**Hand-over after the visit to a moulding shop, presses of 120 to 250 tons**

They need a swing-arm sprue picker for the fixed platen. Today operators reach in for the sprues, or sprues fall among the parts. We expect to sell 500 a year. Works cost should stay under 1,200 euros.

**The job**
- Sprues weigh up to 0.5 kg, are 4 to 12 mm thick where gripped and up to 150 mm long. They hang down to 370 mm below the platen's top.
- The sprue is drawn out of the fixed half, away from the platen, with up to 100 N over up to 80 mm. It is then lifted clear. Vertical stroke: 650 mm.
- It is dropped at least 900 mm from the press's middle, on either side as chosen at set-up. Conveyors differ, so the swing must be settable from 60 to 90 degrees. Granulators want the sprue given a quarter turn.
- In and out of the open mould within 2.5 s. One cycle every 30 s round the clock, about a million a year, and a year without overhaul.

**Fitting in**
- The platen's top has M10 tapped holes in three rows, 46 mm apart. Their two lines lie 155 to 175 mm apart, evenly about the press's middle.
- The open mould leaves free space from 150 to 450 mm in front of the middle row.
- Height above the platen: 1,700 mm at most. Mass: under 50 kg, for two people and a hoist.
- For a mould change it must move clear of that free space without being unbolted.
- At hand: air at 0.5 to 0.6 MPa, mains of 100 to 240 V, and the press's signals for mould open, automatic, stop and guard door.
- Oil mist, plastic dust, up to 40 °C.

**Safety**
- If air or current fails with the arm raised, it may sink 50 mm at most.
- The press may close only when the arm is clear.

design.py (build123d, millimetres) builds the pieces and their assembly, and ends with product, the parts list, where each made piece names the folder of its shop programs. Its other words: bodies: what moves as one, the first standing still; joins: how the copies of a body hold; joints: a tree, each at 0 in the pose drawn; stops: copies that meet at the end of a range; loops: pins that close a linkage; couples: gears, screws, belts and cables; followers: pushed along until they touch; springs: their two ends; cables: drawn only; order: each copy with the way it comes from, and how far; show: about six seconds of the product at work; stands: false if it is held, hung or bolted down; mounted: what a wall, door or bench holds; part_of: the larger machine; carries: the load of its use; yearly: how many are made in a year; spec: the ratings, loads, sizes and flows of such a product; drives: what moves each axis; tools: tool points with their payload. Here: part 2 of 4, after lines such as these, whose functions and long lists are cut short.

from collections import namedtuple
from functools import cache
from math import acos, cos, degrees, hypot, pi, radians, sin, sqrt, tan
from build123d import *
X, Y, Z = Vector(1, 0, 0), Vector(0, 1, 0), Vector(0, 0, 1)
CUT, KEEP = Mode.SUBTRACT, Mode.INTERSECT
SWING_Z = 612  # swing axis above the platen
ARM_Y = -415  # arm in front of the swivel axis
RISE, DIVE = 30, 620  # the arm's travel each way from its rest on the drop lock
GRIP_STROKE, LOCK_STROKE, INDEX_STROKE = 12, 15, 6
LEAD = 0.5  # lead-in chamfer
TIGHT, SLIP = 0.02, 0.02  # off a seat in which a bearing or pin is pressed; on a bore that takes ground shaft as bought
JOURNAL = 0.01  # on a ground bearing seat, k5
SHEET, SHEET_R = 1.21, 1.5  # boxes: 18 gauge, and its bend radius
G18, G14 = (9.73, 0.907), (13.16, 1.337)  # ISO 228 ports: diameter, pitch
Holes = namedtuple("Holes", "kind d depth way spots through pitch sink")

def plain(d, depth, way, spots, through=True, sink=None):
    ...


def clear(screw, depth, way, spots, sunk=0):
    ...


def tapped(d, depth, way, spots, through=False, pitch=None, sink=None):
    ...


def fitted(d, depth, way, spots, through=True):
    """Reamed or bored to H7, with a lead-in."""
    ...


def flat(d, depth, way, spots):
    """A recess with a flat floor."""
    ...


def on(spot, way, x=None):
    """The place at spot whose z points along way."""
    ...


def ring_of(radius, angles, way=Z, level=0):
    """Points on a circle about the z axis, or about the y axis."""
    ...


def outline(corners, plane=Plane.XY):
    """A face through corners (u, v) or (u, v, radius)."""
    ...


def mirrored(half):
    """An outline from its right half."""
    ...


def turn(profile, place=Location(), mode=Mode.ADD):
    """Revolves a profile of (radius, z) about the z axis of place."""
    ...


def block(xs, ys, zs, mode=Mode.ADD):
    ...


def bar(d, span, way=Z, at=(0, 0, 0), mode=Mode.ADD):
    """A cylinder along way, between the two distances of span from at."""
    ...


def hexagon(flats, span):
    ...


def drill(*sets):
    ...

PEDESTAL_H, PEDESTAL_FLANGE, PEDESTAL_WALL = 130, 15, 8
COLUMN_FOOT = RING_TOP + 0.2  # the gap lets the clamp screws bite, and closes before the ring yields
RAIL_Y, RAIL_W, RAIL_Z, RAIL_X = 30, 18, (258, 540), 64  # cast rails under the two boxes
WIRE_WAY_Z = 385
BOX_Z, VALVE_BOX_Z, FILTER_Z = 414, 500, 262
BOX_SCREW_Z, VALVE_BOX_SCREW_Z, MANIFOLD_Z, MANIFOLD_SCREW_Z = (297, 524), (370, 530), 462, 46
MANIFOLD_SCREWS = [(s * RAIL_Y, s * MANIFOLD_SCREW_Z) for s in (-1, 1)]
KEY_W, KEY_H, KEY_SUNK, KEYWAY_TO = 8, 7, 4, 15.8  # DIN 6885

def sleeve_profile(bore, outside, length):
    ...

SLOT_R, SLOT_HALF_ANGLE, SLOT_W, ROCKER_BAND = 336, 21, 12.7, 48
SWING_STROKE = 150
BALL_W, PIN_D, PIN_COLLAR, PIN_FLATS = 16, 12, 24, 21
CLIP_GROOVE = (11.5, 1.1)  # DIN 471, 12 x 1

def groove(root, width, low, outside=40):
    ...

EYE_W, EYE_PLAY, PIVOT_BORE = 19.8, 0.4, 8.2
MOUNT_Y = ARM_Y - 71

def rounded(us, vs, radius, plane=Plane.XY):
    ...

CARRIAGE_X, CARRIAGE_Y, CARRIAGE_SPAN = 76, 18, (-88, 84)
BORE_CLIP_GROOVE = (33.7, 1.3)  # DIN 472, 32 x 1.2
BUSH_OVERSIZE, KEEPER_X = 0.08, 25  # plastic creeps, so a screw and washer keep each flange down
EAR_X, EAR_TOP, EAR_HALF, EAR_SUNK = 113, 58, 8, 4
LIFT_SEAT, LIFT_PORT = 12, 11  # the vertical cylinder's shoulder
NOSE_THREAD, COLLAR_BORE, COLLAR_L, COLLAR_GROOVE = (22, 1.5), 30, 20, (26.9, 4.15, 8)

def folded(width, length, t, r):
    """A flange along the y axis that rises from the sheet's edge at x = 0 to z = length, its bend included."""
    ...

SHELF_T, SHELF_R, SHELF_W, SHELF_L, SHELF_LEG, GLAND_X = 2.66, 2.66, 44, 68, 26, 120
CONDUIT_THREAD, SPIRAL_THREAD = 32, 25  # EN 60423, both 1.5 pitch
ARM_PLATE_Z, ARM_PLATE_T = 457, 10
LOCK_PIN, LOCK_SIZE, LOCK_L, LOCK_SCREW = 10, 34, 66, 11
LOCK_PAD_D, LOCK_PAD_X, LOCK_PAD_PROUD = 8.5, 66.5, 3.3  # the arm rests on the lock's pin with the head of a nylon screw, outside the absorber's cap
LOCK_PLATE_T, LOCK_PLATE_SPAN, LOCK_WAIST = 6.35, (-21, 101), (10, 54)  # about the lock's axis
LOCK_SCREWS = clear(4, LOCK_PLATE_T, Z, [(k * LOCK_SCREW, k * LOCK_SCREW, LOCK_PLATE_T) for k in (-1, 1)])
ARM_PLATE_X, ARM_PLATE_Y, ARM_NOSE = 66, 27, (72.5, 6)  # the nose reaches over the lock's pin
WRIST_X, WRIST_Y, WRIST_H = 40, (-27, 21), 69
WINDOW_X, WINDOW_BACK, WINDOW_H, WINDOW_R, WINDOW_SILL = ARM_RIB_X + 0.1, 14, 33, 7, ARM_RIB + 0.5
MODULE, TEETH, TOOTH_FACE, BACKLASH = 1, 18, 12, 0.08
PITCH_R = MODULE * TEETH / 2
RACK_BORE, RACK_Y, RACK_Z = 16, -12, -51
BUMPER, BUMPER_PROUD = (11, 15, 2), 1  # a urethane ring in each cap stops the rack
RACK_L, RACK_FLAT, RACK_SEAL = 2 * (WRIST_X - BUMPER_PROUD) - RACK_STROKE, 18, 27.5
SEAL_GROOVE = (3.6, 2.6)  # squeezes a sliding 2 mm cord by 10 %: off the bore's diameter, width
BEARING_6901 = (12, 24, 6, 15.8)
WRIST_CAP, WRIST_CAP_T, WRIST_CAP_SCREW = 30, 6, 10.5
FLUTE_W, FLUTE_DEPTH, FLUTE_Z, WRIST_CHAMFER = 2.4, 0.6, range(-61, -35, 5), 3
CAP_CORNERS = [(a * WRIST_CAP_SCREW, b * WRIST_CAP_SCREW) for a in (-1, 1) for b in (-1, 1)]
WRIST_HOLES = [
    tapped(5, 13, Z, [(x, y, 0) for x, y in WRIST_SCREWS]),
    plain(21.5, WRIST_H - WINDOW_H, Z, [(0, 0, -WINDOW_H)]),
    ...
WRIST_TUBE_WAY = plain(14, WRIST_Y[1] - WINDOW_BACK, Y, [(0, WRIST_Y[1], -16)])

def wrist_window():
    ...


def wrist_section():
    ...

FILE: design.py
def make_wrist_body():
    with BuildPart() as body:
        extrude(wrist_section(), WRIST_X, both=True)
        extrude(wrist_window(), -WINDOW_H, mode=CUT)
        block((-WINDOW_X, WINDOW_X), (0, WRIST_Y[1]), (-WINDOW_SILL, 0), CUT)
        for z in FLUTE_Z:
            block((-WRIST_X, WRIST_X), (WRIST_Y[0], WRIST_Y[0] + FLUTE_DEPTH), (z - FLUTE_W / 2, z + FLUTE_W / 2), CUT)
        drill(*WRIST_HOLES, WRIST_TUBE_WAY)
    return body.part


WRIST_CAP_SCREWS = clear(3, WRIST_CAP_T, Z, [(a, b, WRIST_CAP_T) for a, b in CAP_CORNERS])
WRIST_CAP_HOLES = [
    WRIST_CAP_SCREWS,
    tapped(5, WRIST_CAP_T, Z, [(0, 0, WRIST_CAP_T)], through=True),
    flat(BUMPER[1], BUMPER[2] - BUMPER_PROUD, -Z, [(0, 0, 0)]),
    flat(4, BUMPER[2], -Z, [(sum(BUMPER[:2]) / 4, 0, 0)]),  # lets the air past the ring while the piston rests on it
]


def wrist_cap_outline():
    return rounded((-WRIST_CAP / 2, WRIST_CAP / 2), (-WRIST_CAP / 2, WRIST_CAP / 2), 3)


def make_wrist_cap():
    with BuildPart() as cap:
        extrude(wrist_cap_outline(), WRIST_CAP_T)
        drill(*WRIST_CAP_HOLES)
    return cap.part


RACK_D, RACK_LINE = RACK_BORE - 0.06, -RACK_Y - PITCH_R  # the pitch line, from the piston's axis
RACK_GAPS = [(k - 0.25) * pi * MODULE for k in range(-4, 6)]


def make_wrist_rack():
    flank, top, root = tan(radians(20)), RACK_LINE + MODULE, RACK_LINE - 1.25 * MODULE
    half = pi * MODULE / 4 + BACKLASH / 2
    with BuildPart() as rack:
        turn(sleeve_profile(0, RACK_D, RACK_L), Pos(0, 0, -RACK_L / 2))
        for s in (-1, 1):
            groove(RACK_BORE - SEAL_GROOVE[0], SEAL_GROOVE[1], s * RACK_SEAL - SEAL_GROOVE[1] / 2)
        block((-10, 10), (top, 10), (-RACK_FLAT, RACK_FLAT), CUT)
        for z in RACK_GAPS:
            gap = [(y, z + s * (half + (y - RACK_LINE) * flank)) for y, s in ((top, -1), (root, -1), (root, 1), (top, 1))]
            extrude(outline(gap, Plane.YZ), 10, both=True, mode=CUT)
    return rack.part


# The pinion's origin lies on the rack's level.
GRIPPER_Z = ARM_PLATE_Z - WRIST_H - 3
SOCKET_L, CLAMP_CAP_H, SHAFT_FLAT = 25, 18, 5
PINION_SEAT = WRIST_H + RACK_Z - BEARING_6901[2]  # shoulders, each way
PINION_CLIP = PINION_SEAT + BEARING_6901[2]
PINION_TOP, PINION_END = PINION_CLIP + 6, GRIPPER_Z - SOCKET_L - ARM_PLATE_Z - RACK_Z
PINION_FLAT = (PINION_END + SOCKET_L - CLAMP_CAP_H, PINION_END + SOCKET_L + 0.5)
PINION_HOLES = [tapped(5, 6, Z, [(0, 0, PINION_TOP)]), plain(4.2, PINION_TOP - PINION_END, -Z, [(0, 0, PINION_END)])]


def pinion_half(end):
    """Its bearings are pressed into the body only: the inner rings slide on, g6, and lie between shoulder and circlip."""
    s, r = (1 if end > 0 else -1), BEARING_6901[0] / 2
    steps = [(r - 0.02 - LEAD, abs(end)), (r - 0.02, abs(end) - LEAD), (r - 0.02, PINION_CLIP + 1), (r - JOURNAL / 2, PINION_CLIP), (r - JOURNAL / 2, PINION_SEAT),
             (7.5, PINION_SEAT), (7.5, TOOTH_FACE / 2), (PITCH_R + MODULE, TOOTH_FACE / 2)]
    return [(x, s * z) for x, z in steps]


def tooth_gap():
    """One gap between involute teeth, about the x axis."""
    base, root, tip = PITCH_R * cos(radians(20)), PITCH_R - 1.25 * MODULE, PITCH_R + 1.25 * MODULE

    def flank(r, s):
        pressure = acos(min(base / r, 1))
        a = (pi * MODULE / 2 + BACKLASH) / (2 * PITCH_R) + tan(pressure) - pressure - tan(radians(20)) + radians(20)
        return Vector(r * cos(a), s * r * sin(a))

    radii = [base + (tip - base) * k / 5 for k in range(6)]
    sides = [Edge.make_spline([flank(r, s) for r in radii]) for s in (-1, 1)]
    floor = Wire.make_polygon([flank(base, -1), flank(root, -1), flank(root, 1), flank(base, 1)], close=False)
    return Face(Wire([*sides, *floor.edges(), Edge.make_line(flank(tip, -1), flank(tip, 1))]))


def make_wrist_pinion():
    with BuildPart() as pinion:
        turn([(0, PINION_END), *pinion_half(PINION_END), *pinion_half(PINION_TOP)[::-1], (0, PINION_TOP)])
        groove(*CLIP_GROOVE, PINION_CLIP)
        groove(*CLIP_GROOVE, -PINION_CLIP - CLIP_GROOVE[1])
        extrude([Rot(0, 0, (k + 0.5) * 360 / TEETH) * tooth_gap() for k in range(TEETH)], TOOTH_FACE / 2, both=True, mode=CUT)
        block((-10, 10), (-10, -SHAFT_FLAT), PINION_FLAT, CUT)
        drill(*PINION_HOLES)
    return pinion.part


# ================================================================ gripper: a wedge spreads rollers on the jaws' tails
GRIPPER_X, GRIPPER_Y, GRIPPER_H = 19, 14, 120  # so long that a swing of 60 degrees still drops the sprue 900 out at full dive
PISTON_BORE, PISTON_DEPTH, PISTON_T, PISTON_ROD = 22, 58, 12, 14
HOUSING_H, HOUSING_ROOF, HOUSING_SPIGOT, HOUSING_SCREW_X, HOUSING_CHAMFER = 50, 8, 2, 15, 5
KEEPER_PIN_Z = -14  # a cross pin under each screw's head keeps it from falling into the mould
SENSOR_SLOT_X, SENSOR_SLOT, SENSOR_SPAN, SENSOR_SCREW_Z = 10, (4.8, 3.5), (-112, -24), -53
CLAMP_SCREW_X, STEP_Y = 12, 0.5 - SHAFT_FLAT
PORT_Z, PORT_THREAD = (-36, -98), 3.5  # spare inlet and vent; the length of their plugs' thread
JAW_T, JAW_X, JAW_Z, JAW_OPEN, JAW_L, JAW_FORK = 14, 8, -42, 13, 45, (8, 13.5)
ROLLER = (3.03, 7, 7.8)  # bore, outside, length
WEDGE_ANGLE, WEDGE_TIP, WEDGE_W, WEDGE_L = 20, 1.2, JAW_FORK[0] - 0.6, 16  # its blade runs between the cheeks of the jaws' forks
JAW_SPRING_Z, JAW_SPRING_SEAT = -12, 1.5
PINION_SEAL = flat(9, 1.5, Z, [(0, 0, -SOCKET_L)])  # a 2 mm cord under the pinion's end
GRIPPER_HOLES = [
    fitted(BEARING_6901[0], SOCKET_L, Z, [(0, 0, 0)], through=False),
    PINION_SEAL,
    plain(4, GRIPPER_H - PISTON_DEPTH - SOCKET_L, Z, [(0, 0, -SOCKET_L)]),
    fitted(PISTON_BORE, PISTON_DEPTH, -Z, [(0, 0, -GRIPPER_H)], through=False),
    tapped(4, 10, -Z, [(s * HOUSING_SCREW_X, 0, -GRIPPER_H) for s in (-1, 1)]),
    tapped(4, 12, -Y, [(s * CLAMP_SCREW_X, STEP_Y, -CLAMP_CAP_H / 2) for s in (-1, 1)]),
    tapped(3, 6, -Y, [(-SENSOR_SLOT_X, SENSOR_SLOT[1] - GRIPPER_Y, SENSOR_SCREW_Z)]),
]
GRIPPER_SIDE_HOLES = [tapped(5, PORT_THREAD + 1, -X, [(-GRIPPER_X, 0, z) for z in PORT_Z]), plain(2.5, GRIPPER_X, -X, [(-GRIPPER_X, 0, z) for z in PORT_Z], through=False)]


def gripper_outline():
    return outline(mirrored([(GRIPPER_X, -GRIPPER_H), (GRIPPER_X, 0)]), Plane.XZ)


def make_gripper_body():
    with BuildPart() as body:
        extrude(gripper_outline(), GRIPPER_Y, both=True)
        block((-GRIPPER_X, GRIPPER_X), (-GRIPPER_Y, STEP_Y), (-CLAMP_CAP_H, 0), CUT)
        with BuildSketch(Plane.XZ.offset(GRIPPER_Y)):
            with Locations(*[(s * SENSOR_SLOT_X, sum(SENSOR_SPAN) / 2) for s in (-1, 1)]):
                SlotCenterToCenter(SENSOR_SPAN[1] - SENSOR_SPAN[0], SENSOR_SLOT[0], rotation=90)
        extrude(amount=-SENSOR_SLOT[1], mode=CUT)
        drill(*GRIPPER_HOLES, *GRIPPER_SIDE_HOLES)
    return body.part


CLAMP_CAP_T = GRIPPER_Y - SHAFT_FLAT
CLAMP_CAP_SCREWS = clear(4, CLAMP_CAP_T, Z, [(s * CLAMP_SCREW_X, 0, CLAMP_CAP_T) for s in (-1, 1)], sunk=4)


def clamp_cap_outline():
    return rounded((-GRIPPER_X, GRIPPER_X), (0.1 - CLAMP_CAP_H / 2, CLAMP_CAP_H / 2 - 0.1), 1)


def make_clamp_cap():
    with BuildPart() as cap:
        extrude(clamp_cap_outline(), CLAMP_CAP_T)
        drill(CLAMP_CAP_SCREWS)
    return cap.part


def opened(u, v, *radius):
    """A point of the shut jaw, with the jaw open."""
    a = radians(JAW_OPEN)
    return (u * cos(a) - v * sin(a), u * sin(a) + v * cos(a), *radius)


JAW_FACE = 0.1 - JAW_X
JAW_OUTLINE = [opened(*c) for c in ((JAW_FACE, -JAW_L, 1), (3, -JAW_L, 2), (6, 0, 20), (6.4, 24, 3.5), (-1.4, 24, 3.5), (-6, 0, 20), (JAW_FACE, -19, 10))]
ROLLER_AT = opened(2.2, 20)
TOOTH_DEPTH, TOOTH_PITCH = 1.3, 3  # vee grooves both ways leave points 0.4 square, which bite against the kick's pull
TOOTH_ROWS, TOOTH_FILES = range(-41, -20, TOOTH_PITCH), [(k - 2.5) * TOOTH_PITCH for k in range(6)]
TOOTH_ROOT, FILE_END = JAW_FACE + TOOTH_DEPTH, -4
JAW_HOLES = [
    fitted(4.03, JAW_T, -Y, [(0, -JAW_T / 2, 0)]),
    fitted(3 - TIGHT, JAW_T, -Y, [(ROLLER_AT[0], -JAW_T / 2, ROLLER_AT[1])]),
    flat(5.6, 8, -X, [(JAW_SPRING_SEAT - 8, 0, JAW_SPRING_Z)]),
]


def vee(at):
    return [(TOOTH_ROOT, at), (TOOTH_ROOT - 2, at + 2), (TOOTH_ROOT - 2, at - 2)]


def make_jaw():
    with BuildPart() as jaw:
        extrude(outline(JAW_OUTLINE, Plane.XZ), JAW_T / 2, both=True)
        block((-20, 20), (-JAW_FORK[0] / 2, JAW_FORK[0] / 2), (JAW_FORK[1], 30), CUT)
        for v in TOOTH_ROWS:
            extrude(outline([opened(*c) for c in vee(v)], Plane.XZ), JAW_T, both=True, mode=CUT)
        for y in TOOTH_FILES:
            extrude(Rot(0, -JAW_OPEN, 0) * outline(vee(y), Plane.XY.offset(FILE_END)), -JAW_L, mode=CUT)
        drill(*JAW_HOLES)
    return jaw.part


ROLLER_PROFILE = [(ROLLER[0] / 2, 0), (ROLLER[1] / 2, 0), (ROLLER[1] / 2, ROLLER[2]), (ROLLER[0] / 2, ROLLER[2])]


def make_roller():
    with BuildPart() as roller:
        turn(ROLLER_PROFILE)
    return roller.part


HOUSING_SCREWS = clear(4, HOUSING_ROOF, -Z, [(s * HOUSING_SCREW_X, 0, -HOUSING_ROOF) for s in (-1, 1)])
KEEPER_PIN_HOLES = fitted(3 - TIGHT, 2 * GRIPPER_Y, -Y, [(s * HOUSING_SCREW_X, -GRIPPER_Y, KEEPER_PIN_Z) for s in (-1, 1)])
HOUSING_HOLES = [
    fitted(PISTON_ROD, HOUSING_ROOF + HOUSING_SPIGOT, Z, [(0, 0, HOUSING_SPIGOT)]),
    clear(4, HOUSING_ROOF, Z, [(s * HOUSING_SCREW_X, 0, 0) for s in (-1, 1)]),
    fitted(4 - TIGHT, 2 * GRIPPER_Y, -Y, [(s * JAW_X, -GRIPPER_Y, JAW_Z) for s in (-1, 1)]),
    KEEPER_PIN_HOLES,
]
HOUSING_GAP, HOUSING_PILOT = JAW_T + 0.2, PISTON_BORE - 0.06


def housing_outline(top=0):
    return outline(mirrored([(GRIPPER_X - HOUSING_CHAMFER, -HOUSING_H), (GRIPPER_X, HOUSING_CHAMFER - HOUSING_H), (GRIPPER_X, top)]), Plane.XZ)


def make_jaw_housing():
    with BuildPart() as housing:
        extrude(housing_outline(), GRIPPER_Y, both=True)
        bar(HOUSING_PILOT, (0, HOUSING_SPIGOT))
        block((-GRIPPER_X, GRIPPER_X), (-HOUSING_GAP / 2, HOUSING_GAP / 2), (-HOUSING_H, -HOUSING_ROOF), CUT)
        drill(*HOUSING_HOLES)
    return housing.part


# Piston and wedge have their origin at the piston's top, which rests against the end of the bore. The piston is brass, for the switch to see its magnet.
WEDGE_SLOPE = tan(radians(WEDGE_ANGLE))
ROLLER_LEVEL = JAW_Z + ROLLER_AT[1] - PISTON_DEPTH
WEDGE_END = ROLLER_LEVEL - (JAW_X + ROLLER_AT[0] - ROLLER[1] / 2 / cos(radians(WEDGE_ANGLE)) - WEDGE_TIP) / WEDGE_SLOPE
PISTON_STOP = HOUSING_SPIGOT + GRIP_STROKE - PISTON_DEPTH
PISTON_R, PISTON_ROD_R = PISTON_BORE / 2 - 0.04, PISTON_ROD / 2 - 0.03
PISTON_PROFILE = [(7.8, PISTON_STOP), (7.8, -PISTON_T), (PISTON_R - LEAD, -PISTON_T), (PISTON_R, LEAD - PISTON_T), (PISTON_R, -LEAD), (PISTON_R - LEAD, 0)]
WEDGE_SOCKET = fitted(8, 14, -Z, [(0, 0, PISTON_STOP)], through=False)
WEDGE_SHANK_R, WEDGE_TOP = (WEDGE_SOCKET.d + 0.03) / 2, PISTON_STOP + WEDGE_SOCKET.depth - 2
WEDGE_FLANK = [(WEDGE_TIP, WEDGE_END), (WEDGE_TIP + WEDGE_L * WEDGE_SLOPE, WEDGE_END + WEDGE_L)]
WEDGE_SHANK = [(WEDGE_SHANK_R - LEAD, WEDGE_TOP), (WEDGE_SHANK_R, WEDGE_TOP - LEAD), (WEDGE_SHANK_R, PISTON_STOP)]
PISTON_SEAL = (PISTON_BORE - SEAL_GROOVE[0], SEAL_GROOVE[1], -8)
MAGNET = (10, 3)
PISTON_POCKET = flat(MAGNET[0] + 0.1, MAGNET[1] + 0.5, Z, [(0, 0, 0)])
PISTON_SPRING = dict(wire=1.6, outer=20.6, active_coils=11, free_length=88, fitted_length=PISTON_DEPTH - PISTON_T - HOUSING_SPIGOT)  # 39 N open, 50 N shut
JAW_SPRING = dict(wire=0.5, outer=5, active_coils=9, free_length=23, fitted_length=2 * (JAW_X + JAW_SPRING_SEAT))


def make_gripper_piston():
    with BuildPart() as piston:
        turn([(0, PISTON_STOP), *PISTON_PROFILE, (0, 0)])
        groove(*PISTON_SEAL)
        drill(PISTON_POCKET, WEDGE_SOCKET)
    return piston.part


def make_wedge():
    with BuildPart() as rod:
        turn([(0, WEDGE_END), (PISTON_ROD_R, WEDGE_END), (PISTON_ROD_R, PISTON_STOP), *WEDGE_SHANK[::-1], (0, WEDGE_TOP)])
        for s in (-1, 1):
            block((-PISTON_ROD, PISTON_ROD), (s * WEDGE_W / 2, s * PISTON_ROD), (WEDGE_END, WEDGE_END + WEDGE_L), CUT)
            extrude(outline([(s * x, z) for x, z in (*WEDGE_FLANK, (PISTON_ROD, WEDGE_END))], Plane.XZ), PISTON_ROD, both=True, mode=CUT)
    return rod.part


def coil(wire, outer, fitted_length, **_):
    with BuildPart() as spring:
        bar(outer, (0, fitted_length))
        bar(outer - 2 * wire, (0, fitted_length), mode=CUT)
    return spring.part


def make_piston_spring():
    return coil(**PISTON_SPRING)


def make_jaw_spring():
    return coil(**JAW_SPRING)


# ================================================================ control box and valve box
# Each is a tray on the column and a wrapped cover: x across, y up, z out from the column.
Case = namedtuple("Case", "w h deep place")
CONTROL = Case(108, 280, 57, on((RAIL_X, 0, BOX_Z), X, Y))
VALVES = Case(116, 300, 125, on((-RAIL_X, 0, VALVE_BOX_Z), -X, -Y))
LIP, LIP_HOLE_Z, COVER_R, COVER_SCREW_Y = 20, 12, 5, 60
CLINCH_HOLE, STANDOFF_HOLE, STANDOFF_H, GROMMET_HOLE = 5.4, 4.2, 8, 20
COVER_HOLE, COVER_PLAY = 5.2, 0.6  # room for the bends' scatter and the paint
BOARD, BOARD_Y, BOARD_SCREW = (96, 144, 1.6), 60, 5
BOARD_SCREWS = [(a * (BOARD[0] / 2 - BOARD_SCREW), b * (BOARD[1] / 2 - BOARD_SCREW)) for a in (-1, 1) for b in (-1, 1)]
SOCKETS = {"supply": (39, -50), "valves": (-18, -63), "switches": (19, -63), "press": (8, -51), "pendant": (-29, -51), "toggle": (38, 20), "lamp": (38, 34)}  # keyed headers
HEADER_PITCH = {"XH": 2.5, "PH": 2}  # JST series
HEADER_SERIES = {**dict.fromkeys(SOCKETS, "XH"), "toggle": "PH"}  # the toggle's plug fits no 24 V header, and no 24 V plug fits its header
SUPPLY, SUPPLY_Y, SUPPLY_EAR = (51, 78, 28), -83, 31
STANDOFFS = [(x, BOARD_Y + y) for x, y in BOARD_SCREWS] + [(s * SUPPLY_EAR, SUPPLY_Y) for s in (-1, 1)]
MAINS_SWITCH, MAINS_CUT, LAMP_AT, TOGGLE_AT = (-20, 107), (22, 28.5), (28, 108), (3, 62)
BUZZER_AT, BUZZER_SLOTS, BUZZER_PITCH = (-28, 54), (14, 26, 30, 26, 14), 9
BUZZER_SPOT = (BUZZER_AT[0], BUZZER_AT[1] - BOARD_Y)  # on the board


def back_holes(d, spots):
    return plain(d, SHEET, Z, [(x, y, SHEET) for x, y in spots])


def end_holes(case, d, s, spots):
    return plain(d, SHEET, s * Y, [(x, s * case.h / 2, z) for x, z in spots])


def lip_holes(case, d, sides, out=0):
    return [plain(d, SHEET, s * X, [(s * (case.w / 2 + out), k * COVER_SCREW_Y, LIP_HOLE_Z) for k in (-1, 1)]) for s in sides]


CONTROL_SCREWS = back_holes(5.5, [(s * RAIL_Y, z - BOX_Z) for s in (-1, 1) for z in BOX_SCREW_Z])
CONTROL_GROMMET = back_holes(GROMMET_HOLE, [(0, WIRE_WAY_Z - BOX_Z)])
CONTROL_GLANDS = end_holes(CONTROL, 20.3, -1, [(-24, 42), (12, 42)])
CONTROL_SOCKET = end_holes(CONTROL, 16.2, -1, [(-38, 16)])
CONTROL_EARTH = end_holes(CONTROL, 4.5, 1, [(-35, 22)])
CONTROL_CLINCH = lip_holes(CONTROL, CLINCH_HOLE, [1])
CONTROL_TRAY_HOLES = [CONTROL_SCREWS, CONTROL_GROMMET, CONTROL_GLANDS, CONTROL_SOCKET, CONTROL_EARTH, back_holes(STANDOFF_HOLE, STANDOFFS), *CONTROL_CLINCH]
CONTROL_COVER_SCREWS = lip_holes(CONTROL, COVER_HOLE, [1], SHEET)
COVER_EARTH = plain(4.5, SHEET, X, [(CONTROL.w / 2 + SHEET, 120, 40)])
CONTROL_COVER_HOLES = [*CONTROL_COVER_SCREWS, COVER_EARTH]
VALVE_SCREWS = back_holes(5.5, [(s * RAIL_Y, z - VALVE_BOX_Z) for s in (-1, 1) for z in VALVE_BOX_SCREW_Z])
VALVE_GROMMET = back_holes(GROMMET_HOLE, [(0, WIRE_WAY_Z - VALVE_BOX_Z)])
VALVE_OUTLETS = end_holes(VALVES, GROMMET_HOLE, -1, [(35, 79), (-40, 20), (-40, 48)])
VALVE_CONDUIT = end_holes(VALVES, CONDUIT_THREAD + 0.5, 1, [(24, GLAND_X - RAIL_X)])
VALVE_CLINCH = lip_holes(VALVES, CLINCH_HOLE, [-1, 1])
VALVE_X, DUMP_Y, VALVE_BOLT_X = -14, 84, 21
DUMP_STANDOFFS = [(VALVE_X + s * VALVE_BOLT_X, DUMP_Y) for s in (-1, 1)]
VALVE_TRAY_HOLES = [back_holes(STANDOFF_HOLE, DUMP_STANDOFFS), VALVE_SCREWS, VALVE_GROMMET, VALVE_OUTLETS, VALVE_CONDUIT, back_holes(5.5, [(u, MANIFOLD_Z - VALVE_BOX_Z + v) for u, v in MANIFOLD_SCREWS]), *VALVE_CLINCH]
VALVE_COVER_SCREWS = lip_holes(VALVES, COVER_HOLE, [-1, 1], SHEET)
BEND = SHEET + SHEET_R


def tray_end(case):
    """Top or bottom of a tray, as x and z: it widens beyond its bend to fill the cover."""
    half = case.w / 2 - COVER_PLAY
    return mirrored([(case.w / 2 - BEND, BEND), (case.w / 2 - BEND, BEND + 2), (half, BEND + 2), (half, case.deep - COVER_PLAY, COVER_R)])


def tray(case, holes):
    u, v = case.w / 2 - BEND, case.h / 2 - BEND
    with BuildPart() as sheet:
        block((-u, u), (-v, v), (0, SHEET))
        for angle in (0, 180):
            add(Rot(0, 0, angle) * Pos(u, 0, 0) * folded(2 * v, LIP, SHEET, SHEET_R))
            add(Rot(0, 0, angle + 90) * Pos(v, 0, 0) * folded(2 * u, BEND + 1, SHEET, SHEET_R))
            extrude(Rot(0, 0, angle) * outline(tray_end(case), Plane.XZ.offset(case.h / 2)), -SHEET)
        drill(*holes)
    return sheet.part


def cover(case, holes, windows=None):
    u, top = case.w / 2 - COVER_R, case.deep + SHEET
    with BuildPart() as sheet:
        block((-u, u), (-case.h / 2, case.h / 2), (case.deep, top))
        for angle in (0, 180):
            add(Rot(0, 0, angle) * Pos(u, 0, top) * Rot(180, 0, 0) * folded(case.h, top - 1, SHEET, COVER_R))
        drill(*holes)
        if windows:
            extrude(Pos(0, 0, case.deep) * windows, SHEET, mode=CUT)
    return sheet.part


def control_windows():
    with BuildSketch() as windows:
        with Locations(MAINS_SWITCH):
            Rectangle(*MAINS_CUT)
        with Locations(LAMP_AT, TOGGLE_AT):
            Circle(3.1)
        for k, length in enumerate(BUZZER_SLOTS):
            with Locations((BUZZER_AT[0], BUZZER_AT[1] + (k - 2) * BUZZER_PITCH)):
                SlotOverall(length, 3)
    return windows.sketch


def make_control_tray():
    return tray(CONTROL, CONTROL_TRAY_HOLES)


def make_control_cover():
    return cover(CONTROL, CONTROL_COVER_HOLES, control_windows())


def make_valve_tray():
    return tray(VALVES, VALVE_TRAY_HOLES)


def make_valve_cover():
    return cover(VALVES, VALVE_COVER_SCREWS)


BOARD_HOLES = plain(3.2, BOARD[2], Z, [(x, y, BOARD[2]) for x, y in BOARD_SCREWS])


def make_control_board():
    with BuildPart() as board:
        block((-BOARD[0] / 2, BOARD[0] / 2), (-BOARD[1] / 2, BOARD[1] / 2), (0, BOARD[2]))
        drill(BOARD_HOLES)
    return board.part


# ================================================================ standard parts
CAP_HEAD = {3: (5.5, 2.5), 4: (7, 3), 5: (8.5, 4), 6: (10, 5), 8: (13, 6), 10: (16, 8)}  # ISO 4762: head, key
BUTTON_HEAD = {3: (5.7, 1.65, 2), 4: (7.6, 2.2, 2.5), 5: (9.5, 2.75, 3)}  # ISO 7380: head, height, key
NUTS = {4: (7, 3.2), 8: (13, 6.8), 10: (16, 8.4), 12: (18, 10.8)}  # ISO 4032
WASHERS = {6: (6.4, 12, 1.6), 10: (10.5, 20, 2)}  # ISO 7089
KEEPER_WASHER, PIVOT_WASHER, CRANK_WASHER = (4.3, 12, 1), (8.4, 23, 4), (13, 29, 3)  # ISO 7093; DIN 6340; DIN 6796, pressed flat


def shank(d, length):
    tip = 0.1 * d
    return [(0, -length), (d / 2 - tip, -length), (d / 2, tip - length), (d / 2, 0)]


def key_socket(flats, top, depth):
    extrude(outline([p[:2] for p in ring_of(flats / sqrt(3), range(0, 360, 60))], Plane.XY.offset(top)), -depth, mode=CUT)


@cache
def cap_screw(d, length):
    head, key = CAP_HEAD[d]
    with BuildPart() as screw:
        turn([*shank(d, length), (head / 2, 0), (head / 2, 0.9 * d), (head / 2 - 0.1 * d, d), (0, d)])
        key_socket(key, d, 0.55 * d)
    return screw.part


@cache
def button_screw(d, length):
    head, high, key = BUTTON_HEAD[d]
    with BuildPart() as screw:
        turn([*shank(d, length), (head / 2, 0), (head / 2, 0.15 * high), (0.42 * head, 0.55 * high), (0.24 * head, high), (0, high)])
        key_socket(key, high, 0.6 * high)
    return screw.part


def dog_screw(d, length):
    with BuildPart() as screw:
        turn([(0, 0), (d / 3, 0), (d / 3, d / 2), (d / 2, 0.6 * d), (d / 2, length), (0, length)])
        key_socket(d / 2, length, 0.55 * d)
    return screw.part


def hex_bolt(d, length):
    with BuildPart() as bolt:
        turn([*shank(d, length), (0, 0)])
        hexagon(NUTS[d][0], (0, 0.66 * d))
    return bolt.part


@cache
def nut(d, flats=None, high=None):
    flats, high = (flats, high) if flats else NUTS[d]
    with BuildPart() as part:
        hexagon(flats, (0, high))
        turn([(d / 2, 0), (flats / 2, 0), (0.6 * flats, 0.06 * flats), (0.6 * flats, high - 0.06 * flats), (flats / 2, high), (d / 2, high)], mode=KEEP)
    return part.part


@cache
def tube(bore, outside, length):
    with BuildPart() as part:
        turn([(bore / 2, 0), (outside / 2, 0), (outside / 2, length), (bore / 2, length)])
    return part.part


@cache
def lathed(*profile):
    with BuildPart() as part:
        turn(profile)
    return part.part


def dowel(d, length):
    return lathed(*sleeve_profile(0, d, length))


def o_ring(bore, cord):
    with BuildPart() as ring:
        Torus((bore + cord) / 2, cord / 2)
    return ring.part


def inner_ring(bore, outside, width, inner):
    return tube(bore, inner, width)


def outer_ring(bore, outside, width, inner):
    seal, race = inner / 2 + 0.1, outside / 2 - (outside - bore) / 7
    return lathed((seal, 0.3), (race, 0.3), (race, 0), (outside / 2, 0), (outside / 2, width), (race, width), (race, width - 0.3), (seal, width - 0.3))


def flanged_bush(bore, seat, length, flange, thickness):
    r = (seat + BUSH_OVERSIZE) / 2
    return lathed((bore / 2, 0), (flange / 2, 0), (flange / 2, -thickness), (r, -thickness), (r, -length), (bore / 2, -length))


def make_circlip():
    with BuildPart() as clip:
        with BuildSketch():
            with Locations((0, 0.4)):
                Circle(CLIP_GROOVE[0] / 2 + 1.4)
            with Locations((0, -6.5)):
                RectangleRounded(10, 4, 1)
            Circle(CLIP_GROOVE[0] / 2, mode=CUT)
            Rectangle(3.3, 12, align=(Align.CENTER, Align.MAX), mode=CUT)
        extrude(amount=1)
    return clip.part


def make_bore_clip():
    r = BORE_CLIP_GROOVE[0] / 2
    with BuildPart() as clip:
        with BuildSketch():
            Circle(r)
            with Locations((0, -0.6)):
                Circle(r - 2.6, mode=CUT)
            with Locations((0, 3.7 - r)):
                RectangleRounded(15, 3.4, 1)
            Rectangle(6.6, r + 1, align=(Align.CENTER, Align.MAX), mode=CUT)
        extrude(amount=1.2)
    return clip.part


def parallel_key(length, round_ends):
    with BuildPart() as key:
        with BuildSketch():
            SlotOverall(length, KEY_W, rotation=90) if round_ends else Rectangle(KEY_W, length)
        extrude(amount=KEY_H)
    return key.part


def make_grommet():
    bore, waist, flange = 7.5, GROMMET_HOLE / 2, GROMMET_HOLE / 2 + 2.5
    return lathed((bore, 2), (flange, 2, 0.8), (flange, 0), (waist, 0), (waist, -SHEET), (flange - 0.5, -SHEET), (waist - 0.5, -SHEET - 2), (bore, -SHEET - 2))


# ================================================================ air cylinders: the shoulder lies on z = 0, the rod points to +z
Cyl = namedtuple("Cyl", "bore stroke barrel cap_d length nose_d nose rod ports")
SWING_CYL = Cyl(40, SWING_STROKE, 45, 48, 226, 30, 12, 16, (-X, -X))
KICK_CYL = Cyl(32, 250, 36, 41, 306, NOSE_THREAD[0], 20, 12, (X, X))
NOSE_NUT, KICK_SHOULDER = (30, 6), MOUNT_Y - 7  # its nose is locked by a nut once the ports point up
LIFT_CYL = Cyl(20, RISE + DIVE, 25, 29, 720, NOSE_THREAD[0], 16, 8, (X, -X))
CYL_CAP, PORT_FLAT = 2 * LIFT_PORT, 1.5
SWING_EYE, ROD_END_L, ROD_END_PITCH = 24, 50, 1.25
KICK_TIP = ARM_Y - EAR_HALF + EAR_SUNK - KICK_SHOULDER
LIFT_TIP = SWING_Z + LIFT_SEAT - ARM_PLATE_Z - RISE + 9
SWING_TIP = SLOT_R - SWING_EYE - SWING_CYL.length - ROD_END_L + 18


def ports(c):
    """The front and the rear port."""
    return [Holes("tapped", G18[0], 6, way, [way * (c.cap_d / 2 - PORT_FLAT) + Z * z], True, G18[1], None) for way, z in zip(c.ports, (-CYL_CAP / 2, CYL_CAP / 2 - c.length))]


def barrel(c):
    r, t, back = c.cap_d / 2, c.barrel / 2, -c.length
    turn([(0, back), (r - 1, back), (r, back + 1), (r, back + CYL_CAP), (t, back + CYL_CAP), (t, -CYL_CAP), (r, -CYL_CAP), (r, 0), (c.nose_d / 2, 0), (c.nose_d / 2, c.nose - 1), (c.nose_d / 2 - 1, c.nose),
          (c.rod / 2 + 0.05, c.nose), (c.rod / 2 + 0.05, -CYL_CAP), (c.bore / 2, -CYL_CAP), (c.bore / 2, back + CYL_CAP), (0, back + CYL_CAP)])
    for port, inward in zip(ports(c), (-1, 1)):
        spot = port.spots[0]
        bar(CYL_CAP - 4, (0, 3), port.way, spot, CUT)
        drill(port)
        bar(5, (-8.5, 0), port.way, spot, CUT)
        bar(2.4, (0, CYL_CAP / 2 + 1), Z * inward, spot - port.way * 7, CUT)


def piston_rod(c, tip, thread=None):
    low, high = CYL_CAP - c.length, -CYL_CAP - c.stroke
    end = [(c.rod / 2, tip - thread[1]), (thread[0] / 2, tip - thread[1]), (thread[0] / 2, tip)] if thread else [(c.rod / 2, tip)]
    turn([(0, low), (c.bore / 2 - 0.05, low), (c.bore / 2 - 0.05, high), (c.rod / 2, high), *end, (0, tip)])


def make_swing_cylinder():
    pivot = -SWING_CYL.length - SWING_EYE
    with BuildPart() as body:
        barrel(SWING_CYL)
        block((-12, 12), (-EYE_W / 2, EYE_W / 2), (pivot, -SWING_CYL.length))
        bar(24, (-EYE_W / 2, EYE_W / 2), Y, (0, 0, pivot))
        bar(12.04, (-EYE_W, EYE_W), Y, (0, 0, pivot), CUT)
    return body.part


def make_swing_piston_rod():
    with BuildPart() as rod:
        piston_rod(SWING_CYL, SWING_TIP, (12, 30))
    return rod.part


def make_kick_cylinder():
    with BuildPart() as body:
        barrel(KICK_CYL)
        Box(*2 * [KICK_CYL.cap_d - 2 * PORT_FLAT], 3 * KICK_CYL.length, mode=KEEP)  # four flats on each cap
        bar(14, (-KICK_CYL.length - 1.5, -KICK_CYL.length))
        drill(flat(4, 3, -Z, ring_of(14, range(45, 360, 90), Z, -KICK_CYL.length)))
    return body.part


KICK_ROD_HOLE = tapped(8, 22, Z, [(0, 0, KICK_TIP)])


def make_kick_piston_rod():
    with BuildPart() as rod:
        piston_rod(KICK_CYL, KICK_TIP)
        drill(KICK_ROD_HOLE)
    return rod.part


def make_lift_cylinder():
    with BuildPart() as body:
        barrel(LIFT_CYL)
    return body.part


def make_lift_piston_rod():
    with BuildPart() as rod:
        piston_rod(LIFT_CYL, LIFT_TIP)
        for s in (-1, 1):
            block((s * 3.5, s * 5), (-5, 5), (LIFT_TIP - 36, LIFT_TIP - 28), CUT)  # spanner flats, 7 across
    return rod.part


ROD_END_HOLE = tapped(12, 22, -Z, [(0, 0, -ROD_END_L)], pitch=ROD_END_PITCH)


def make_rod_end():
    with BuildPart() as eye:
        bar(30, (-6, 6), Y)
        bar(17.5, (-ROD_END_L, -13))
        hexagon(19, (-ROD_END_L, 6.5 - ROD_END_L))
        drill(ROD_END_HOLE)
        Sphere(11.15, mode=CUT)
    return eye.part


def make_rod_end_ball():
    with BuildPart() as ball:
        Sphere(11.1)
        block((-15, 15), (-BALL_W / 2, BALL_W / 2), (-15, 15), KEEP)
        bar(PIN_D, (-BALL_W, BALL_W), Y, mode=CUT)
    return ball.part


LOCK_HOLES = [tapped(4, 12, -Z, [(p.X, p.Y, 0) for p in LOCK_SCREWS.spots]), tapped(5, 7.5, X, [(LOCK_SIZE / 2, 0, 20)], through=True)]
LOCK_REACH, LOCK_PISTON, KNOB_THREAD = CARRIAGE_X + LOCK_PLATE_T - LOCK_PAD_X + LOCK_PAD_D / 2, (22, 36), 9


def make_lock_cylinder():
    half = LOCK_SIZE / 2
    with BuildPart() as body:
        extrude(rounded((-half, half), (-half, half), 3), LOCK_L)
        with BuildSketch():
            with Locations((-half, -6), (-half, 6), (-6, half), (6, half), (-6, -half), (6, -half)):
                Circle(2.2)  # sensor grooves
        extrude(amount=LOCK_L, mode=CUT)
        bar(LOCK_PIN + 0.1, (0, LOCK_L), mode=CUT)
        bar(20, (LOCK_PISTON[0], LOCK_PISTON[1] + LOCK_STROKE), mode=CUT)
        drill(*LOCK_HOLES, flat(7, 4, Z, [(a * LOCK_SCREW, b * LOCK_SCREW, LOCK_L) for a in (-1, 1) for b in (-1, 1)]))
    return body.part


def make_lock_pin():
    r, (low, high), end = LOCK_PIN / 2, LOCK_PISTON, LOCK_L + 6
    return lathed((0, -LOCK_REACH), (r - 1, -LOCK_REACH), (r, 1 - LOCK_REACH), (r, low), (9.95, low), (9.95, high), (r, high), (r, end), (3, end), (3, end + KNOB_THREAD), (0, end + KNOB_THREAD))

def make_lock_pad():
    with BuildPart() as screw:
        turn([*shank(5, 8), (LOCK_PAD_D / 2, 0), (LOCK_PAD_D / 2, LOCK_PAD_PROUD, 0.5), (0, LOCK_PAD_PROUD)])
        block((-0.6, 0.6), (-5, 5), (LOCK_PAD_PROUD - 1.3, LOCK_PAD_PROUD), CUT)
    return screw.part


def make_lock_knob():
    return lathed((0, KNOB_THREAD), (3, KNOB_THREAD), (3, 0), (7, 0), (6, 8, 3), (15, 12, 2), (15, 18, 3), (0, 21))


# ================================================================ shock absorbers, M20 x 1.5: a plunger's origin is the end of its body
DAMPER_D, DAMPER_NUT = 20, (26, 7)
LIFT_DAMPER_SPAN, LIFT_DAMPER_STROKE, LIFT_DAMPER_CAP = (-97, 91), 60.5, 17
KICK_DAMPER_L, KICK_DAMPER_STROKE, KICK_DAMPER_CAP = 75, 15, 10
STRIKER = (8.4, 15, 50)  # a sleeve under the kick rod's screw, whose head meets that absorber


def damper(span, stroke, ends):
    with BuildPart() as body:
        turn(sleeve_profile(0, DAMPER_D, span[1] - span[0]), Pos(0, 0, span[0]))
        for s in ends:
            turn([(0, 0), (3.05, 0), (3.05, -6), (5, -6), (5, -12 - stroke), (0, -12 - stroke)], on((0, 0, span[s > 0]), s * Z), CUT)
    return body.part


def plunger(stroke, cap):
    neck = stroke + 0.5
    with BuildPart() as rod:
        turn([(0, -12), (4.95, -12), (4.95, -6), (3, -6), (3, neck + 0.7 * cap), (0, neck + 0.7 * cap)])
        hexagon(16, (neck, neck + 0.3 * cap))
    return rod.part


def plunger_cap(stroke, cap):
    low, socket, high = (stroke + 0.5 + share * cap for share in (0.3, 0.7, 1))
    return lathed((3, low), (8.5, low), (8.5, high, 3), (0, high), (0, socket), (3, socket))


# ================================================================ fittings: the seat lies on z = 0, a side outlet points to +x
FLOW_OUTLET, ELBOW_OUTLET, SMALL_OUTLET = (26, 0, 14), (23, 0, 15), (16, 0, 9.5)


def elbow(thread, flats, d, outlet, tube_d, high):
    with BuildPart() as part:
        turn([*shank(*thread), (0, 0)])
        hexagon(flats, (0, 0.35 * flats))
        turn([(0, 1), (d / 2, 0.35 * flats), (d / 2, high, 2), (0, high)])
        bar(d - 0.6, (0, outlet[0]), X, (0, 0, outlet[2]))
        bar(tube_d + 0.2, (d / 2, outlet[0]), X, (0, 0, outlet[2]), CUT)
        bar(tube_d / 2, (-thread[1], outlet[2]), mode=CUT)
        bar(tube_d / 2 - 0.2, (0, outlet[0]), X, (0, 0, outlet[2] - 0.5), CUT)
    return part.part


NEEDLE_SEAT = tapped(5, 9, Z, [(0, 0, 23)], through=True, pitch=0.5)


def make_flow_control():
    with BuildPart() as part:
        add(elbow((G18[0], 5.5), 13, 15, FLOW_OUTLET, 8, 23))
        drill(NEEDLE_SEAT)
    return part.part


def make_flow_needle():
    return lathed((0, 17), (2.5, 17), (2.5, 23), (5, 23), (5, 26), (2.5, 26), (2.5, 35), (5, 35), (5, 39), (4, 40), (0, 40))


def make_small_elbow():
    return elbow((5, 4), 8, 10, SMALL_OUTLET, 4, 15)


def make_wrist_flow_control():
    with BuildPart() as part:
        add(make_small_elbow())
        turn([(0, 15), (3.5, 15), (3.5, 17), (1.5, 17), (1.5, 21), (3, 21), (3, 24, 0.5), (0, 24)])  # needle and lock nut
    return part.part


Y_SOCKET, Y_BRANCH = 25, 11


def make_branch_fitting():
    with BuildPart() as part:
        bar(8.2, (0, 17))
        for x, tube_d in ((0, 8), (Y_BRANCH, 4)):
            bar(tube_d + 6, (17, Y_SOCKET + 14), Z, (x, 0, 0))
        for x, tube_d in ((0, 8), (Y_BRANCH, 4)):
            bar(tube_d + 0.2, (Y_SOCKET, Y_SOCKET + 14), Z, (x, 0, 0), CUT)
        bar(6, (0, Y_SOCKET), mode=CUT)
        bar(2.6, (20, Y_SOCKET), Z, (Y_BRANCH, 0, 0), CUT)
        bar(3, (0, Y_BRANCH + 2), X, (0, 0, 21), CUT)
    return part.part


def straight_fitting(thread, tube_d):
    with BuildPart() as part:
        turn([*shank(*thread), (tube_d / 2 + 3, 0), (tube_d / 2 + 3, 20), (tube_d / 2 + 2, 22), (0, 22)])
        bar(tube_d + 0.2, (5, 22), mode=CUT)
        bar(tube_d - 3, (-thread[1], 5), mode=CUT)
    return part.part


EXTENSION_L = 22  # brings the vertical cylinder's lower port out of the carriage
EXTENSION_PORT = tapped(G18[0], 8, Z, [(0, 0, EXTENSION_L)], through=True, pitch=G18[1])


def make_port_extension():
    with BuildPart() as part:
        turn([*shank(G18[0], 5.5), (6.9, 0), (6.9, EXTENSION_L), (0, EXTENSION_L)])
        hexagon(14, (EXTENSION_L - 10, EXTENSION_L))
        drill(EXTENSION_PORT)
        bar(5.5, (-5.5, EXTENSION_L), mode=CUT)
    return part.part


def make_port_plug():
    with BuildPart() as part:
        turn([*shank(5, PORT_THREAD), (0, 0)])
        hexagon(8, (0, 3.5))
    return part.part


def silencer(thread, flats, length):
    with BuildPart() as part:
        turn([*shank(*thread), (0.42 * flats, 0), (0.36 * flats, length), (0, length)])
        hexagon(flats, (0, 0.3 * flats))
    return part.part


TIE_W, TIE_GAP, LIFT_TIES, KICK_TIES, LIFT_TUBE_ANGLE, KICK_TUBE_ANGLE = 4.8, 11, (727, 840, 967, 1097, 1227), (-702, -569), 255, 55


def cable_tie(c):
    """Round a barrel and the 8 mm tube that lies on its +x side."""
    r, centre = c.barrel / 2, c.barrel / 2 + 4.1
    a = acos((r - 4.1) / centre)

    def loop(out):
        big, small = (Vector(cos(a), s * sin(a)) * (r + out) for s in (1, -1)), (Vector(centre, 0) + Vector(cos(a), s * sin(a)) * (4.1 + out) for s in (1, -1))
        (p, q), (u, v) = big, small
        return Face(Wire([Edge.make_three_point_arc(p, (-r - out, 0), q), Edge.make_line(q, v), Edge.make_three_point_arc(v, (centre + 4.1 + out, 0), u), Edge.make_line(u, p)]))

    with BuildPart() as tie:
        extrude(loop(1.2), TIE_W / 2, both=True)
        block((centre + 4.4, centre + 9), (-3, 3), (-3.5, 3.5))
        extrude(loop(0), TIE_W, both=True, mode=CUT)
    return tie.part


def tube_tie(d):
    with BuildPart() as tie:
        bar(d + 2, (-1.25, 1.25))
        block((d / 2, d / 2 + 3.5), (-1.8, 1.8), (-2.1, 2.1))
        block((d / 2 + 1, d / 2 + 3.5), (-0.7, 0.7), (-1.3, 1.3), CUT)
        bar(d, (-3, 3), mode=CUT)
    return tie.part


CONDUIT_D, FITTING_BORE, SLEEVE_D, FITTING_H, SPIRAL_H = 33, 26, 14, 38, 100


def make_conduit_fitting():
    with BuildPart() as part:
        turn([(FITTING_BORE / 2, -11), (CONDUIT_THREAD / 2, -11), (CONDUIT_THREAD / 2, 0), (20.5, 0), (20.5, FITTING_H - 3), (18.5, FITTING_H), (CONDUIT_D / 2 + 0.3, FITTING_H),
              (CONDUIT_D / 2 + 0.3, 8), (FITTING_BORE / 2, 8)])
        with PolarLocations(21, 8):
            with Locations((0, 0, FITTING_H / 2 - 2)):
                Box(3, 4, FITTING_H - 4)
    return part.part


def make_spiral_gland():
    with BuildPart() as part:
        hexagon(30, (0, 28))
        bar(SPIRAL_THREAD, (-11, 0))
        for k in range(7):
            low = 33 + k * 10.3
            turn([(0, low), (13.5 - 0.4 * k, low, 2), (13.5 - 0.4 * k, low + 5.2, 2), (0, low + 5.2)])
        block((-2, 2), (-10, 10), (28, SPIRAL_H - 2))
        bar(SLEEVE_D + 2, (-11, SPIRAL_H + 1), mode=CUT)
    return part.part


BEND_R, BEND_D, BEND_SWEEP, BEND_TAIL = 28, 24, 140, 14


def bend_point(angle, beyond=0):
    a = radians(angle)
    return Vector(BEND_R * (1 - cos(a)) + beyond * sin(a), 0, 3 + BEND_R * sin(a) + beyond * cos(a))


def make_tube_bend():
    section, rib = (Plane.XY.offset(3) * Face(Wire.make_circle(d / 2), [Wire.make_circle(SLEEVE_D / 2 + 1.5)]) for d in (BEND_D - 3, BEND_D))
    axis = Axis((BEND_R, 0, 3), Y)
    with BuildPart() as part:
        turn([(14.7, -11), (16.5, -11), (16.5, 0), (BEND_D / 2, 3), (SLEEVE_D / 2 + 1.5, 3), (SLEEVE_D / 2 + 1.5, 0), (14.7, 0)])
        revolve(section, axis, BEND_SWEEP)
        for angle in range(10, BEND_SWEEP - 10, 25):
            revolve(rib.rotate(axis, angle), axis, 17)
        extrude(rib.rotate(axis, BEND_SWEEP), BEND_TAIL, dir=bend_point(BEND_SWEEP, 1) - bend_point(BEND_SWEEP))
    return part.part


def make_cable_gland():
    with BuildPart() as part:
        turn([(0, -9), (10, -9), (10, 0), (10.5, 0), (10.5, 8), (12, 8), (12, 24, 4), (8, 29), (0, 29)])
        hexagon(24, (0, 5))
        hexagon(24, (8, 19))
        bar(10.2, (-9, 29), mode=CUT)
    return part.part


# ================================================================ index plunger, M12 x 1.5: its origin lies on the column's underside
INDEX_H, INDEX_NOSE, INDEX_PIN, PULL_RING = 27, -10, 6, (14, 2)  # its nose reaches through the ring, to carry the pin close to the pedestal
INDEX_TIP = PEDESTAL_H - 5 - COLUMN_FOOT


def make_index_body():
    r = INDEX_PIN / 2 + 0.03
    return lathed((r, INDEX_NOSE), (6, INDEX_NOSE), (6, INDEX_H), (r, INDEX_H), (r, 12 + INDEX_STROKE), (4.5, 12 + INDEX_STROKE), (4.5, 8), (r, 8))


def make_index_pin():
    r = INDEX_PIN / 2
    with BuildPart() as pin:
        turn([(0, INDEX_TIP), (r - 1, INDEX_TIP), (r, INDEX_TIP + 1), (r, 8), (4.45, 8), (4.45, 12), (r, 12), (r, INDEX_H + 1), (4.5, INDEX_H + 1), (4.5, INDEX_H + 9, 1), (0, INDEX_H + 9)])
        with Locations(on((0, 0, INDEX_H + 5 + PULL_RING[0]), Y, Z)):
            Torus(PULL_RING[0], PULL_RING[1] / 2)
    return pin.part


MANIFOLD, VALVE, VALVE_PITCH, VALVE_OUT, GALLERY_X = (76, 106, 22), (60, 18, 27), 19, 9.5, -2
SANDWICH_H = 20  # a regulator under the kick's valve: at 2.5 bar a stalled kick gives 200 N, which bushes, shaft and wrist bear
STATIONS = [(k - 1.5) * VALVE_PITCH for k in range(4)]  # swing and wrist, kick, vertical, grip
VALVE_BOLTS = plain(3.3, VALVE[2], Z, [(s * VALVE_BOLT_X, s * 5, VALVE[2]) for s in (-1, 1)])
MANIFOLD_BOLTS = clear(5, MANIFOLD[2], Z, [(u, v, MANIFOLD[2]) for u, v in MANIFOLD_SCREWS])
MANIFOLD_INLET = tapped(G18[0], 7, Y, [(GALLERY_X, MANIFOLD[1] / 2, 11)], pitch=G18[1])
MANIFOLD_TAP = tapped(G18[0], 7, -Y, [(GALLERY_X, -MANIFOLD[1] / 2, 11)], pitch=G18[1])  # the supply gallery's other end feeds the drop lock
MANIFOLD_EXHAUSTS = tapped(G18[0], 7, Y, [(x, MANIFOLD[1] / 2, 11) for x in (-22, 18)], pitch=G18[1])
MANIFOLD_HOLES = [MANIFOLD_INLET, MANIFOLD_TAP, MANIFOLD_EXHAUSTS, tapped(3, 10, Z, [(VALVE_X + p.X, y + p.Y, MANIFOLD[2]) for y in STATIONS for p in VALVE_BOLTS.spots])]


def centred(size):
    block((-size[0] / 2, size[0] / 2), (-size[1] / 2, size[1] / 2), (0, size[2]))


def make_manifold():
    with BuildPart() as part:
        centred(MANIFOLD)
        drill(MANIFOLD_BOLTS, *MANIFOLD_HOLES)
    return part.part


def make_valve():
    with BuildPart() as part:
        centred(VALVE)
        for s in (-1, 1):
            bar(12, (0, 10), Z, (s * VALVE_OUT, 0, VALVE[2]))
            bar(8.2, (-5, 10), Z, (s * VALVE_OUT, 0, VALVE[2]), CUT)
        drill(VALVE_BOLTS)
    return part.part


def make_valve_coil():
    with BuildPart() as part:
        block((VALVE[0] / 2, VALVE[0] / 2 + 34), (-8.5, 8.5), (1, VALVE[2]))
        block((VALVE[0] / 2 + 12, VALVE[0] / 2 + 32), (-7.5, 7.5), (VALVE[2], VALVE[2] + 18))  # its keyed plug
        chamfer(part.edges().filter_by(Axis.Z), 1)
    return part.part


def make_kick_regulator():
    with BuildPart() as part:
        centred((*VALVE[:2], SANDWICH_H))
        turn([(0, 0), (8.5, 0), (8.5, 22), (3, 22), (3, 32), (0, 32)], on((VALVE[0] / 2, 0, SANDWICH_H / 2), X))  # bonnet and setting screw
        drill(VALVE_BOLTS)
    return part.part


DUMP_PORT_X = GALLERY_X - VALVE_X
DUMP_BOLTS = plain(3.3, VALVE[1], Y, [(s * VALVE_BOLT_X, VALVE[1] / 2, VALVE[2] / 2) for s in (-1, 1)])


def make_dump_valve():
    with BuildPart() as part:
        centred(VALVE)
        for z, way in ((0, -Z), (VALVE[2], Z)):
            bar(12, (0, 10), way, (DUMP_PORT_X, 0, z))
            bar(8.2, (-5, 10), way, (DUMP_PORT_X, 0, z), CUT)
        bar(11, (-14, 0), Z, (DUMP_PORT_X - 16, 0, 0))  # silencer
        drill(DUMP_BOLTS)
    return part.part


FILTER_X, FILTER_KNOB = -95, 70  # the knob's top, above the ports; it has 18 of room to be pulled up
GAUGE_PORT = tapped(G18[0], 7, -X, [(-20, 0, 0)], pitch=G18[1])
FILTER_BOLTS = clear(5, 2, -X, [(-RAIL_X - FILTER_X - 2, s * RAIL_Y, 0) for s in (-1, 1)])
FILTER_PORTS = [tapped(G14[0], 9, s * Y, [(0, s * 20, 0)], pitch=G14[1]) for s in (-1, 1)]


def make_filter_regulator():
    wall = -RAIL_X - FILTER_X
    with BuildPart() as part:
        extrude(rounded((-20, 20), (-20, 20), 6), 19, both=True)
        turn([(0, -78), (4, -78), (4, -68), (17, -64, 10), (17, -19), (14, -19), (14, 40), (12, 40), (12, 44), (15, 44), (14, FILTER_KNOB, 3), (0, FILTER_KNOB)])  # drain, bowl, bonnet and knob
        block((19, wall), (-14, 14), (-12, 12))
        block((wall - 2, wall), (-RAIL_Y - 8, RAIL_Y + 8), (-12, 12))
        drill(FILTER_BOLTS, GAUGE_PORT, *FILTER_PORTS)
    return part.part


def make_pressure_switch():
    with BuildPart() as part:
        turn([*shank(G18[0], 5.5), (5, 5), (21, 5), (21, 27, 2), (0, 27)])
        hexagon(12, (0, 5))
    return part.part


# ================================================================ electric parts
SUPPLY_BOLTS = clear(3, 1, Z, [(s * SUPPLY_EAR, 0, 1) for s in (-1, 1)])


def make_power_supply():
    with BuildPart() as part:
        centred(SUPPLY)
        block((-SUPPLY_EAR - 4, SUPPLY_EAR + 4), (-5, 5), (0, 1))
        block((-22, 22), (SUPPLY[1] / 2 - 14, SUPPLY[1] / 2), (14, SUPPLY[2]), CUT)  # terminals
        drill(SUPPLY_BOLTS)
    return part.part


def make_mains_switch():
    u, v = (s / 2 - 0.1 for s in MAINS_CUT)
    with BuildPart() as part:
        extrude(rounded((-12.5, 12.5), (-15.5, 15.5), 1.5), 2)
        extrude(outline([(-12, 2), (12, 2), (12, 7), (0, 4), (-12, 3)], Plane.YZ), 9.5, both=True)
        block((-u, u), (-v, v), (-18, 0))
        extrude(outline(mirrored([(v, -6), (v + 0.6, -SHEET)]), Plane.YZ), 5, both=True)  # catches
    return part.part


def make_toggle_switch():
    with BuildPart() as part:
        block((-4, 4), (-6.5, 6.5), (-SHEET - 14, -SHEET))
        turn([(0, -SHEET), (3, -SHEET), (3, 6), (1.4, 6), (1.8, 15), (2.9, 16), (2.9, 22, 2), (0, 22)])
    return part.part


def make_lamp():
    return lathed((0, -12), (3, -12), (3, -4), (3.5, -SHEET), (3, -SHEET), (3, 0), (4, 0), (4, 1), (2.5, 1), (2.5, 4, 2), (0, 4))


def make_pendant_socket():
    return lathed((0, -11), (8, -11), (8, 0), (9.5, 0), (9.5, 2), (8, 2), (8, 8), (6.5, 8), (6.5, 0), (0, 0))


PENDANT_OUTLET = (30, 0, 21)
PENDANT_SIZE, STOP_BUTTON_AT = (180, 90, 32), (64, 0)


def make_pendant_plug():
    with BuildPart() as part:
        turn([(0, 0), (6.5, 0), (6.5, 8), (8, 8), (8, 2), (9.5, 2), (9.5, 12), (8, 12), (8, 29, 3), (0, 29)])
        bar(12, (0, PENDANT_OUTLET[0]), X, (0, 0, PENDANT_OUTLET[2]))
        bar(6.2, (10, PENDANT_OUTLET[0]), X, (0, 0, PENDANT_OUTLET[2]), CUT)
    return part.part


def make_pendant():
    length, width, top = PENDANT_SIZE
    with BuildPart() as part:
        extrude(rounded((-length / 2, length / 2), (-width / 2, width / 2), 14), top)
        fillet(part.faces().sort_by(Axis.Z)[-1].edges(), 4)
        block((2, 38), (-33, 33), (top - 1, top), CUT)  # display
        with BuildSketch(Plane.XY.offset(top)):
            with Locations((-42, 0)):
                with GridLocations(18, 18, 4, 4):
                    RectangleRounded(13, 13, 2)  # keys, start among them
        extrude(amount=1)
        bar(16, (top - 20, top), Z, (*STOP_BUTTON_AT, 0), CUT)
        turn([(3.1, 0), (7, 0), (5, 22), (3.1, 22)], on((-length / 2, 0, top / 2), -X))  # bend relief
    return part.part


def make_stop_button():
    return lathed((0, -20), (8, -20), (8, 0), (11, 0), (11, 5), (7, 5), (7, 11), (16, 11), (16, 20, 5), (0, 20))


BAND_SWITCH = (7, 7, 28)  # out from the barrel, across, along
PISTON_HOME = (-SWING_CYL.length - SWING_STROKE) / 2  # the middle of the swing piston, on its barrel


def make_swing_switch():
    r = SWING_CYL.barrel / 2
    with BuildPart() as part:
        block((r - 1, r + BAND_SWITCH[0]), *((-s / 2, s / 2) for s in BAND_SWITCH[1:]))
        bar(2 * r, (-BAND_SWITCH[2], BAND_SWITCH[2]), mode=CUT)
    return part.part


def make_switch_band():
    with BuildPart() as band:
        add(Pos(0, 0, -4) * tube(SWING_CYL.barrel, SWING_CYL.barrel + 1, 8))
        add(make_swing_switch(), mode=CUT)
    return band.part


TAG_T, TAG_WIRE = 0.75, (17, 0, 1.65)


def make_ring_terminal():
    with BuildPart() as part:
        bar(8, (0, TAG_T))
        block((0, 8), (-1.65, 1.65), (0, TAG_T))
        bar(4.3, (-10, 0), X, TAG_WIRE)
        bar(4.3, (0, TAG_T), mode=CUT)
        bar(2.2, (-6, 0), X, TAG_WIRE, CUT)
    return part.part


ARM_SWITCH_SPAN = (ARM_NOSE[0] + 1 - CARRIAGE_X - LOCK_PLATE_T, 0)


def make_arm_switch():
    with BuildPart() as part:
        bar(12, ARM_SWITCH_SPAN)
        hexagon(17, (0, 4))
        extrude(rounded((-9, 9), (-9, 9), 2, Plane.XY.offset(4)), 30)
    return part.part


REED_SPAN, REED_SETTING = (-30, 6.5), 6  # it is slid until it sees the piston on a sprue, but not with the jaws shut


def make_reed_switch():
    with BuildPart() as part:
        block((0.1 - SENSOR_SLOT[0] / 2, SENSOR_SLOT[0] / 2 - 0.1), (0, SENSOR_SLOT[1]), REED_SPAN)
        with BuildSketch(Plane.XZ):
            SlotCenterToCenter(REED_SETTING, 3.2, rotation=90)
        extrude(amount=-SENSOR_SLOT[1], mode=CUT)
    return part.part


PLUG_D, PLUG_L = 34, 64


def make_press_plug():
    r = PLUG_D / 2
    return lathed((0, 0), (7, 0), (9, 18), (r - 3, 24), (r - 3, 44), (r, 44), (r, PLUG_L), (r - 3, PLUG_L), (r - 3, 52), (0, 52))


def make_mains_plug():
    with BuildPart() as part:
        turn([(0, 0), (5.5, 0), (7, 16), (PLUG_D / 2, 30, 5), (PLUG_D / 2, 46, 1), (0, 46)])
        for pin in ring_of(9.5, (90, 210, 330)):
            bar(4, (46, PLUG_L), Z, pin)
    return part.part


# ================================================================ places
def along_y(y, x=0, z=SWING_Z, way=Y):
    return on((x, y, z), way, X)


def spot(place, *point):
    return (place * Pos(*point)).position


DISC = Pos(0, 0, PEDESTAL_H)
